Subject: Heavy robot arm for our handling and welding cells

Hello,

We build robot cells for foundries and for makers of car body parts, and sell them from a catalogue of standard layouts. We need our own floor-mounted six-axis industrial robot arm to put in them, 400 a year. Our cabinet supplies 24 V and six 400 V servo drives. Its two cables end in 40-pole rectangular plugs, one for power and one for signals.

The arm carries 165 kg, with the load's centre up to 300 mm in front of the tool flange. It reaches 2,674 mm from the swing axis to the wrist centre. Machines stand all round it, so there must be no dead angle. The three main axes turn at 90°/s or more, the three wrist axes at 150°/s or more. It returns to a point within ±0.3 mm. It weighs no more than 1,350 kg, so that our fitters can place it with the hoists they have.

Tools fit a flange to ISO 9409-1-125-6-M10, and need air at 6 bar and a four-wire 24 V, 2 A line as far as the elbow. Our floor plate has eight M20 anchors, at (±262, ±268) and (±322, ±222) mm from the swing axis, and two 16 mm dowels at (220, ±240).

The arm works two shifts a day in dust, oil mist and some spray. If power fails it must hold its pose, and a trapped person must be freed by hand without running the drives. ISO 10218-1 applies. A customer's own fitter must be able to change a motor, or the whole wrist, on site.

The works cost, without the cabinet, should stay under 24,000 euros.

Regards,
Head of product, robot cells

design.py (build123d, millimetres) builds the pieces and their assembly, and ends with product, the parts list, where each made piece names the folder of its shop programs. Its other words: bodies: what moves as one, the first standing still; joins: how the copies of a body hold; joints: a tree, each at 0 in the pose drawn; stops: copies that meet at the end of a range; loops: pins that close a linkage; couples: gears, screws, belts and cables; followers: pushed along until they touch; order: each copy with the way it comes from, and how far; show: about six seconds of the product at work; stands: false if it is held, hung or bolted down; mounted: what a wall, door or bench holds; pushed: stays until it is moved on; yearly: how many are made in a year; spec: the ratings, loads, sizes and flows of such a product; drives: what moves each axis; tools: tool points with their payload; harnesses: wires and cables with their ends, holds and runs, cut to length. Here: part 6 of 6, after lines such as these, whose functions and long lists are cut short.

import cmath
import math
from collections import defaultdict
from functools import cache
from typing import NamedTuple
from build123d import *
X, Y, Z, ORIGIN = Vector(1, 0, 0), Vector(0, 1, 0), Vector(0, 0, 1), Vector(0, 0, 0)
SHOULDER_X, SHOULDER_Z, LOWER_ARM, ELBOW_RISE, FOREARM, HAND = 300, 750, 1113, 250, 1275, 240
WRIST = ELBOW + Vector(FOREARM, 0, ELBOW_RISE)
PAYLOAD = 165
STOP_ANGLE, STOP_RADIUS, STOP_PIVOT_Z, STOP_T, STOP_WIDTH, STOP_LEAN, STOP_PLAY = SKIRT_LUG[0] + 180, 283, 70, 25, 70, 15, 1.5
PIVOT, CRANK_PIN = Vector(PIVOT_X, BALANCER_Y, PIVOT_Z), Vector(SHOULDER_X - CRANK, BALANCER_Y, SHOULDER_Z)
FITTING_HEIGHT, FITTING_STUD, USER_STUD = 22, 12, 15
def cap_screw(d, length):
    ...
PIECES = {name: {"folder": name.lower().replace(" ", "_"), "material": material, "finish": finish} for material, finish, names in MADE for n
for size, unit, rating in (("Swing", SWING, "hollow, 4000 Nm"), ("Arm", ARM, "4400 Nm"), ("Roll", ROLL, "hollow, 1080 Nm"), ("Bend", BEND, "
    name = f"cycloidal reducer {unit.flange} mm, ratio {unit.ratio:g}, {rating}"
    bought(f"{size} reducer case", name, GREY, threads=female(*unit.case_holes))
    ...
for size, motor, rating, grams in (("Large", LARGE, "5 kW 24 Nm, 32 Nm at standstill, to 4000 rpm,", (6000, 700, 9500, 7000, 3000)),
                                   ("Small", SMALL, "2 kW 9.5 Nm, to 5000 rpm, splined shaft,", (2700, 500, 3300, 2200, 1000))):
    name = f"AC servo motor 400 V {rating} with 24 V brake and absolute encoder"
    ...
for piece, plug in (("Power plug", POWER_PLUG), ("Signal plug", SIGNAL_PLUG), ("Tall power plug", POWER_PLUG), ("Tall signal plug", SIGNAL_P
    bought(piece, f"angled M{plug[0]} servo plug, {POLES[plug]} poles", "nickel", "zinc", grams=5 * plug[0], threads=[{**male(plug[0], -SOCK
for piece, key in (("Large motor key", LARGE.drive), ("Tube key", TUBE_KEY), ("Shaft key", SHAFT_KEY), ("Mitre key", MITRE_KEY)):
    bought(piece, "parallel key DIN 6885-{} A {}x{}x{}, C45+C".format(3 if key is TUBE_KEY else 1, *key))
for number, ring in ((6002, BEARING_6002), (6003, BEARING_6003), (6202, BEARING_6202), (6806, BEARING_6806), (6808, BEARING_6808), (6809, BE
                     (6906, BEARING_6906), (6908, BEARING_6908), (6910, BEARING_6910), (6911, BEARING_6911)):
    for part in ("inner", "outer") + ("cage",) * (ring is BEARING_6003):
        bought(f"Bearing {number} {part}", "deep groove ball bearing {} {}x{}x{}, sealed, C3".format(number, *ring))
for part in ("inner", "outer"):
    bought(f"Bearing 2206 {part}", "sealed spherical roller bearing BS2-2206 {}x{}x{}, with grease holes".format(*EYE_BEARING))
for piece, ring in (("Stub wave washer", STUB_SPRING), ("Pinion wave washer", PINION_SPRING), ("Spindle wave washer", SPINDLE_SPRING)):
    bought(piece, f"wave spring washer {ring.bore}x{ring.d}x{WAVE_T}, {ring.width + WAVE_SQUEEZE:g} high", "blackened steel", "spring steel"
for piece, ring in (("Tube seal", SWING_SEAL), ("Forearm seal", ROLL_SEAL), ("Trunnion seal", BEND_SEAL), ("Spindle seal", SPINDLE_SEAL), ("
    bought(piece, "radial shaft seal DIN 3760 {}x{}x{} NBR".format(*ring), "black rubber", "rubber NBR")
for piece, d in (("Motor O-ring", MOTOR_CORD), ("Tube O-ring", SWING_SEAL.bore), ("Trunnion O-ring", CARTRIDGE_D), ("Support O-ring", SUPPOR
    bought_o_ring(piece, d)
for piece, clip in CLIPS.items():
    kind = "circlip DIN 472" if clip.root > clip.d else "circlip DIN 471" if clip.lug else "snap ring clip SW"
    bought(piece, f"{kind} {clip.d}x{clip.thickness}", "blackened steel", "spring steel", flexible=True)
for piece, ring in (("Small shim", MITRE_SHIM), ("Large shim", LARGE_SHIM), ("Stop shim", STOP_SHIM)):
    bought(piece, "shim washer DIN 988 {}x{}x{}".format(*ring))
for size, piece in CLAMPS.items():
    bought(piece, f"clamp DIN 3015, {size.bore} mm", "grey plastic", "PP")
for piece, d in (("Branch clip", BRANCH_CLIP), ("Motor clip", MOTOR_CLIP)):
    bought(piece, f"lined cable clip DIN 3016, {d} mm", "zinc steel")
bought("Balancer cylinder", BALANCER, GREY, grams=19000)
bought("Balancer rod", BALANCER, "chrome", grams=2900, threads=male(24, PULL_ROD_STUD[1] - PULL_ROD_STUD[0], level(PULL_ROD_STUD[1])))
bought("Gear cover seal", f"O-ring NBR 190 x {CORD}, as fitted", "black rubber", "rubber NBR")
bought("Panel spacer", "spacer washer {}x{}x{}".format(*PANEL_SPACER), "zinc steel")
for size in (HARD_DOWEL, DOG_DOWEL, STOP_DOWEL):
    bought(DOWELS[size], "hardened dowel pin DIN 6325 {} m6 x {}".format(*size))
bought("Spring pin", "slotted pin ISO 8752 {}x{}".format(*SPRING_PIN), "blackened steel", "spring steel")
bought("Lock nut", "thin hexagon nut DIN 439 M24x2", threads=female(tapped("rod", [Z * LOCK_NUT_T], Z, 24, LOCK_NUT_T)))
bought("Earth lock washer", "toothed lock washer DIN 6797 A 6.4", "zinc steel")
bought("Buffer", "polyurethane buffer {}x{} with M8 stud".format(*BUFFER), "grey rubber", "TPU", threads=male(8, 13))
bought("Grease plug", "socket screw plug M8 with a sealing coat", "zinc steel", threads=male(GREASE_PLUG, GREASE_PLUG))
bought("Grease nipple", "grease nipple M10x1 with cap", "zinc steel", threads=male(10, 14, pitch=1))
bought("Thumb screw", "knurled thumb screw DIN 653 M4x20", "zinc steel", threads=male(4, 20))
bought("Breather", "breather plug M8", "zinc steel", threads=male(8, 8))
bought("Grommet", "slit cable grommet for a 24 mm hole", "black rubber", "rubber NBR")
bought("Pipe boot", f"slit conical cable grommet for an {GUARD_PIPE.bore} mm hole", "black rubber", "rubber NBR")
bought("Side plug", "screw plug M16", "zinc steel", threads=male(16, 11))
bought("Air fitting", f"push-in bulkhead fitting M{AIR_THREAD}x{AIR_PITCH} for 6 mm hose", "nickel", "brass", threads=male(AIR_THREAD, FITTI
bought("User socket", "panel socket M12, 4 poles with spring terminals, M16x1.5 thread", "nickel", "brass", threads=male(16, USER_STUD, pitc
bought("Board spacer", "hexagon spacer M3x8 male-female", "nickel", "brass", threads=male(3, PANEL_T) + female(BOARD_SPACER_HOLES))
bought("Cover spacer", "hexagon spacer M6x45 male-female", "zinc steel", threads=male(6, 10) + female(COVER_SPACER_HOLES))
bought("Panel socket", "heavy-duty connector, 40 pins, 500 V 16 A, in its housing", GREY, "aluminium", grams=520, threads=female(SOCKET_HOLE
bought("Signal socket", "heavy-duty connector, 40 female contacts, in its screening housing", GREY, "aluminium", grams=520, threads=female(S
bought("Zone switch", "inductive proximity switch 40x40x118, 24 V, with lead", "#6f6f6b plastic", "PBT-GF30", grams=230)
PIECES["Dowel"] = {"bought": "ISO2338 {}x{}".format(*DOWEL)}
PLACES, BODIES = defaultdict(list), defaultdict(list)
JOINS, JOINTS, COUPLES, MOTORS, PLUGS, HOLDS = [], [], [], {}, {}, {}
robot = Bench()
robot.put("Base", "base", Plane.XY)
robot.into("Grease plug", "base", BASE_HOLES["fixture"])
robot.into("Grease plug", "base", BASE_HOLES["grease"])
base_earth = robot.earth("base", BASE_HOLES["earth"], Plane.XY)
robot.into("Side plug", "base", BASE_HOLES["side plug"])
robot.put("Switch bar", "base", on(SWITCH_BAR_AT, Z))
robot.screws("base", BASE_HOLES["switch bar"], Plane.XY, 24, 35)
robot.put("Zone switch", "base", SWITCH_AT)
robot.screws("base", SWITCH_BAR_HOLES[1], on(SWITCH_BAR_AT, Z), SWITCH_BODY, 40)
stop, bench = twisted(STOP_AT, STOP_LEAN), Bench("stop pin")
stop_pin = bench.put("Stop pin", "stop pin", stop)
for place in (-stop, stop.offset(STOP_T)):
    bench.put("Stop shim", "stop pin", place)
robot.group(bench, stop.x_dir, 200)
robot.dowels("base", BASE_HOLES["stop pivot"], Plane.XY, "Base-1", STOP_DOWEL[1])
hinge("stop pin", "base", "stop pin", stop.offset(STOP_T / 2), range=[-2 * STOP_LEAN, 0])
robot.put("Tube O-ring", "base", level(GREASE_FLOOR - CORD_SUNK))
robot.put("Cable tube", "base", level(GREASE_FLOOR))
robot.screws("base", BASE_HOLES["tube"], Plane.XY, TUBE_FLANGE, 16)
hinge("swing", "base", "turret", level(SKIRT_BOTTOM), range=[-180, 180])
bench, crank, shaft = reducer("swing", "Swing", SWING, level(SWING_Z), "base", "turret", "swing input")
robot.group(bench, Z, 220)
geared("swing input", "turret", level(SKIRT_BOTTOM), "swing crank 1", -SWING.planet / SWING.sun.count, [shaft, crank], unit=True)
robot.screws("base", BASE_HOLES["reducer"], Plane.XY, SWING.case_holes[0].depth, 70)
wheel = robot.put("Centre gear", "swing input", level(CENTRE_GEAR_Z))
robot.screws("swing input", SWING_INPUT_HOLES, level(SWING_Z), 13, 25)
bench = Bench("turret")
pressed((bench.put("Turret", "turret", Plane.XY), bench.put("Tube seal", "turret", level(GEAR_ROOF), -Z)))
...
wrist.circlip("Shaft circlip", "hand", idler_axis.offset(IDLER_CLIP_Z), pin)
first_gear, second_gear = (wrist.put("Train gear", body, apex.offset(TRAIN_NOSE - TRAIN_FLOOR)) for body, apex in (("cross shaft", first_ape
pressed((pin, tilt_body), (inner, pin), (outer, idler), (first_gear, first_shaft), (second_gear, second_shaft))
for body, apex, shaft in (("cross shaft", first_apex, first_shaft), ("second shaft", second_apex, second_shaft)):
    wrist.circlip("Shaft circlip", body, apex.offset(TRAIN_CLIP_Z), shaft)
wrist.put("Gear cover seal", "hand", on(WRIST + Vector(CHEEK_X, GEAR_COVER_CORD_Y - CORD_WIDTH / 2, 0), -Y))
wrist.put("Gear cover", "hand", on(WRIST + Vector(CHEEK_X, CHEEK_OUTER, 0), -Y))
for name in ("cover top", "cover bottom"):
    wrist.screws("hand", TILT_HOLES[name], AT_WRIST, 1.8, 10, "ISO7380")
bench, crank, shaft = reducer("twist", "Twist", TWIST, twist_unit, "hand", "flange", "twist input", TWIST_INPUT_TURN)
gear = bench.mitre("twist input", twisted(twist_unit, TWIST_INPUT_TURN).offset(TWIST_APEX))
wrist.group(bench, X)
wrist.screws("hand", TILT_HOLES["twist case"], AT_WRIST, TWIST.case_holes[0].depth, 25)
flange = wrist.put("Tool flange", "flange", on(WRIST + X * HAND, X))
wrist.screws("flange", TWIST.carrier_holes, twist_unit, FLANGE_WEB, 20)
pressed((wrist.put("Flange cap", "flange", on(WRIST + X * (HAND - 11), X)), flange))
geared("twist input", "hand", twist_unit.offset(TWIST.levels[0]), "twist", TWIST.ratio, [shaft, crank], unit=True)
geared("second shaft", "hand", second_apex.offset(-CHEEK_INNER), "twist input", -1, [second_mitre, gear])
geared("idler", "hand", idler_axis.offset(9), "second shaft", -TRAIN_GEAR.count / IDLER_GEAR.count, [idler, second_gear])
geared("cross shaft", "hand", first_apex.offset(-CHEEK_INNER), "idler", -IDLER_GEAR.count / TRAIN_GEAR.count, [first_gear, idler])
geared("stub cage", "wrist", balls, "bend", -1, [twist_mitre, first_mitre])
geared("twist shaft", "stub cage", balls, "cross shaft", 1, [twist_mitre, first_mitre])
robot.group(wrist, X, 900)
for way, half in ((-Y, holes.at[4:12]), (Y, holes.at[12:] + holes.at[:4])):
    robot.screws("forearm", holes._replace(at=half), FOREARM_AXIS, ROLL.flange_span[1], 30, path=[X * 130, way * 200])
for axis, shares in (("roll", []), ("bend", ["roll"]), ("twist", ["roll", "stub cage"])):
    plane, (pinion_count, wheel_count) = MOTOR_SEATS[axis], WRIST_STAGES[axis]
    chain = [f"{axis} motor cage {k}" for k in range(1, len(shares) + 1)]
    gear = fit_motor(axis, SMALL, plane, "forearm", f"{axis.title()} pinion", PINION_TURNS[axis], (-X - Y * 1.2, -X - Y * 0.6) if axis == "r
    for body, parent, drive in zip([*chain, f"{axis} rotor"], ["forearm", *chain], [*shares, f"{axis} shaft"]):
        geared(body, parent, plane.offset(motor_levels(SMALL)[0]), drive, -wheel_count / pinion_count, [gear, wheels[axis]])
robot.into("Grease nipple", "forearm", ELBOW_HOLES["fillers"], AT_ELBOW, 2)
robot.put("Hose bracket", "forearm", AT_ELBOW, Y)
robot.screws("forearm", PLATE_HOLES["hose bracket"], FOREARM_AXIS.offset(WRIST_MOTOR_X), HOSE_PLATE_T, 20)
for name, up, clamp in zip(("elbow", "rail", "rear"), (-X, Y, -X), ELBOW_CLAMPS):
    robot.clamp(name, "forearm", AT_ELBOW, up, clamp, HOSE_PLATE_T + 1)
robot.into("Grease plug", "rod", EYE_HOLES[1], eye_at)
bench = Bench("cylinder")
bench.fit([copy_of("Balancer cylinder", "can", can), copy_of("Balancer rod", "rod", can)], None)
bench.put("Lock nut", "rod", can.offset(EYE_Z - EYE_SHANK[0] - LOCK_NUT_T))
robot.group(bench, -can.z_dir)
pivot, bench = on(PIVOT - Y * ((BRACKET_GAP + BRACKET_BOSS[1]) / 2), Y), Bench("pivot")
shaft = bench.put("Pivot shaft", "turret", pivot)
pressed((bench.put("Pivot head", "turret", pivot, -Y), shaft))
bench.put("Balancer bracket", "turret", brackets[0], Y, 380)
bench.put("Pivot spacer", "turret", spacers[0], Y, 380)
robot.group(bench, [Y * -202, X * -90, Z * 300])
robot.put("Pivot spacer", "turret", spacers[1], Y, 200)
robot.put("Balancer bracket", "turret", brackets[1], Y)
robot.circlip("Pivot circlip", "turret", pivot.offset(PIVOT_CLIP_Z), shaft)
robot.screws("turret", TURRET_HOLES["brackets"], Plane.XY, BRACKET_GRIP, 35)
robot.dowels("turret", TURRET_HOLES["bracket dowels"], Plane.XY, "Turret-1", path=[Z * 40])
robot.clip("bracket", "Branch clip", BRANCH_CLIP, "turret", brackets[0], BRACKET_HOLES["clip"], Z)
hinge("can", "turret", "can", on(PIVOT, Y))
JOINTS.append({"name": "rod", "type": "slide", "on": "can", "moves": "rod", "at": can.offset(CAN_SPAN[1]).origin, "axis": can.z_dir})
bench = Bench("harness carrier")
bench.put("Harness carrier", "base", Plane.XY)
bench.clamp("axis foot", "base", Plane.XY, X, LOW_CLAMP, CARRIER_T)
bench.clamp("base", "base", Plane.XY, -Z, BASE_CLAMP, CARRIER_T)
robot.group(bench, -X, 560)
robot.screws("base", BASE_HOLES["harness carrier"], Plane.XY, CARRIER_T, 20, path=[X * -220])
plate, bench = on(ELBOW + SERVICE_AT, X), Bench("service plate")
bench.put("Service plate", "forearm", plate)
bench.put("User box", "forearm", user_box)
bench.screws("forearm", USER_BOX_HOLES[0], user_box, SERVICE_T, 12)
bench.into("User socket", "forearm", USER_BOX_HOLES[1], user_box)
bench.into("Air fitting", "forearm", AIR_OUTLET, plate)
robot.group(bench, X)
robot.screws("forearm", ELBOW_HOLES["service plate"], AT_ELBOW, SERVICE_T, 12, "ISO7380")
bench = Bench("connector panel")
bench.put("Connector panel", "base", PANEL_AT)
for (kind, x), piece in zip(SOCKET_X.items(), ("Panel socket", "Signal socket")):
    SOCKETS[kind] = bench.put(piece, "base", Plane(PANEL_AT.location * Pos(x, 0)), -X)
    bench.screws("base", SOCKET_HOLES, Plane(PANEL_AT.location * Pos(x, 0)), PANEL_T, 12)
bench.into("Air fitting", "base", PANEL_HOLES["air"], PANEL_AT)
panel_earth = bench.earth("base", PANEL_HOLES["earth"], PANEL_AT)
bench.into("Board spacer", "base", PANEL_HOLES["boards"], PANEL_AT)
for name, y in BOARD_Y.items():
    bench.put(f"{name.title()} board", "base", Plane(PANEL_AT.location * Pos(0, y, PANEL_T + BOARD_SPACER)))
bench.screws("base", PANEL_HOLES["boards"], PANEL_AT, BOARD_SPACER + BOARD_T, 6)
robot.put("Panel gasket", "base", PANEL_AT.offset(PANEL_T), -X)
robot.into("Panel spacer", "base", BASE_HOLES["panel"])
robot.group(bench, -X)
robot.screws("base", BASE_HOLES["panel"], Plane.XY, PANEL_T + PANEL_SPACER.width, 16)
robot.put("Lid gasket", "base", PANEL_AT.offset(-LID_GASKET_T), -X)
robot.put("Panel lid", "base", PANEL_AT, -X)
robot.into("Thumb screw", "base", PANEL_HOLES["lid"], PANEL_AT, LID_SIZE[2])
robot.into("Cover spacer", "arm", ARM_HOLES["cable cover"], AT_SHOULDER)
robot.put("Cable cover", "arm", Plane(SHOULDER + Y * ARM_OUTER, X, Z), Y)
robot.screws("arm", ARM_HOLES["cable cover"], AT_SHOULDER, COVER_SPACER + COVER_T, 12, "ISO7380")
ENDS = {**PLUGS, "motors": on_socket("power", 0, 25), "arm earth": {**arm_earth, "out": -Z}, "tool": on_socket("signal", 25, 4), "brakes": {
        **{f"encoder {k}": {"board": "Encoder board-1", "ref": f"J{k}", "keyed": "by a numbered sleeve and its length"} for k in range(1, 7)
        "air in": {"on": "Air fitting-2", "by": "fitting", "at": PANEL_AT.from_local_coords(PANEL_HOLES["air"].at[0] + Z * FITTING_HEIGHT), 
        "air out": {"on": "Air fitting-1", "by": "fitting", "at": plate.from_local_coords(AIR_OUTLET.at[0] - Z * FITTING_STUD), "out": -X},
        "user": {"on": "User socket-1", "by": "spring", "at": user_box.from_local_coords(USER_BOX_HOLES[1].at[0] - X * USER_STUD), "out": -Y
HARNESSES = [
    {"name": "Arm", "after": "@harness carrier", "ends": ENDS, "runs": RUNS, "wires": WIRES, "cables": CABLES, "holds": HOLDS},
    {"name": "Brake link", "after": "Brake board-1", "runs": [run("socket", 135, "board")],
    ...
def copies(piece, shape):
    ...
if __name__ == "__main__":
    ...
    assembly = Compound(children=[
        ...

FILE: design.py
        *copies("Screw M4x16", cap_screw(4, 16)),  # Screw M4x16
        *copies("Screw M5x12", cap_screw(5, 12)),  # Screw M5x12
        *copies("Screw M5x40", cap_screw(5, 40)),  # Screw M5x40
        *copies("Screw M6x16", cap_screw(6, 16)),  # Screw M6x16
        *copies("Screw M6x25", cap_screw(6, 25)),  # Screw M6x25
        *copies("Screw M6x35", cap_screw(6, 35)),  # Screw M6x35
        *copies("Screw M6x40", cap_screw(6, 40)),  # Screw M6x40
        *copies("Screw M6x45", cap_screw(6, 45)),  # Screw M6x45
        *copies("Screw M6x55", cap_screw(6, 55)),  # Screw M6x55
        *copies("Screw M6x60", cap_screw(6, 60)),  # Screw M6x60
        *copies("Screw M8x10", cap_screw(8, 10)),  # Screw M8x10
        *copies("Screw M8x20", cap_screw(8, 20)),  # Screw M8x20
        *copies("Screw M8x30", cap_screw(8, 30)),  # Screw M8x30
        *copies("Screw M8x35", cap_screw(8, 35)),  # Screw M8x35
        *copies("Screw M8x40", cap_screw(8, 40)),  # Screw M8x40
        *copies("Screw M8x45", cap_screw(8, 45)),  # Screw M8x45
        *copies("Screw M10x20", cap_screw(10, 20)),  # Screw M10x20
        *copies("Screw M10x55", cap_screw(10, 55)),  # Screw M10x55
        *copies("Screw M12x35", cap_screw(12, 35)),  # Screw M12x35
        *copies("Screw M12x40", cap_screw(12, 40)),  # Screw M12x40
        *copies("Screw M12x65", cap_screw(12, 65)),  # Screw M12x65
        *copies("Screw M12x70", cap_screw(12, 70)),  # Screw M12x70
        *copies("Screw M12x80", cap_screw(12, 80)),  # Screw M12x80
        *copies("Screw M12x110", cap_screw(12, 110)),  # Screw M12x110
        *copies("Screw M16x50", cap_screw(16, 50)),  # Screw M16x50
        *copies("Screw M16x60", cap_screw(16, 60)),  # Screw M16x60
        *copies("Screw M16x70", cap_screw(16, 70)),  # Screw M16x70
    ])

# Rated and peak torque in N m at the joint: the motor's times the ratio at 86% (80% in the wrist), and no more than the reducer bears.
# Weight and payload ask up to 10000 of the shoulder; the balancer takes up to 5900, and leaves 4150 at most anywhere in the range.
# A load whose centre is 300 off the flange asks up to 4650 of shoulder and elbow: 81% of what their motors hold at standstill.
DRIVES = {"swing": (3700, 9000, 110), "shoulder": (4300, 11000, 100), "elbow": (4300, 11000, 110), "roll": (960, 2200, 170), "bend": (950, 2000, 170), "twist": (490, 1000, 250)}

product = {
    "name": "Six-axis industrial robot arm, 165 kg",
    "yearly": 400,
    "pieces": PIECES,
    "bodies": BODIES,
    "joins": JOINS,
    "joints": JOINTS,
    "couples": COUPLES,
    "stops": [{"joint": "stop pin", "at": end, "between": [stop_pin, "Base-1"]} for end in (-2 * STOP_LEAN, 0)],
    "followers": [{"joint": "stop pin", "between": [stop_pin, "Turret-1"], "pushed": True}],
    "loops": [{"between": ["rod", "arm"], "at": CRANK_PIN, "axis": Y}],
    "drives": [{"joint": axis, "by": MOTORS[axis], "rated": rated, "peak": peak, "speed": speed, "brake": True,
                **{"bend": {"with": "roll"}, "twist": {"with": "bend"}}.get(axis, {})} for axis, (rated, peak, speed) in DRIVES.items()],
    "tools": [{"on": flange, "at": WRIST + X * HAND, "payload_kg": PAYLOAD}],
    "harnesses": HARNESSES,
    "order": robot.steps,
    "show": [{"move": {"swing": -50, "shoulder": 40, "elbow": -5, "bend": 45}, "seconds": 1.2},
             {"move": {"shoulder": 5, "elbow": 15, "bend": 100, "twist": 90}, "seconds": 1},
             {"move": {"swing": 80, "shoulder": -25, "elbow": 10, "roll": 180, "bend": 40, "twist": 180}, "seconds": 1.8},
             {"move": {"shoulder": 35, "elbow": -10, "bend": -45, "twist": 0}, "seconds": 1.2},
             {"move": {"swing": 0, "shoulder": 0, "elbow": 0, "roll": 0, "bend": 0}, "seconds": 1.7}],
    "stands": False,
    "mounted": ["Base-1"],
    "spec": {"grams": 1100000,
             "volts": 400, "mates": [[flange, "PCD 125"]],
             "flows": [{"of": "air", "bar": 6, "bore": 4, "in": ENDS["air in"]["at"] - X * (FITTING_HEIGHT + FITTING_STUD - 1),
                        "out": ENDS["air out"]["at"] + X * (FITTING_HEIGHT + FITTING_STUD - 1)}]},
}
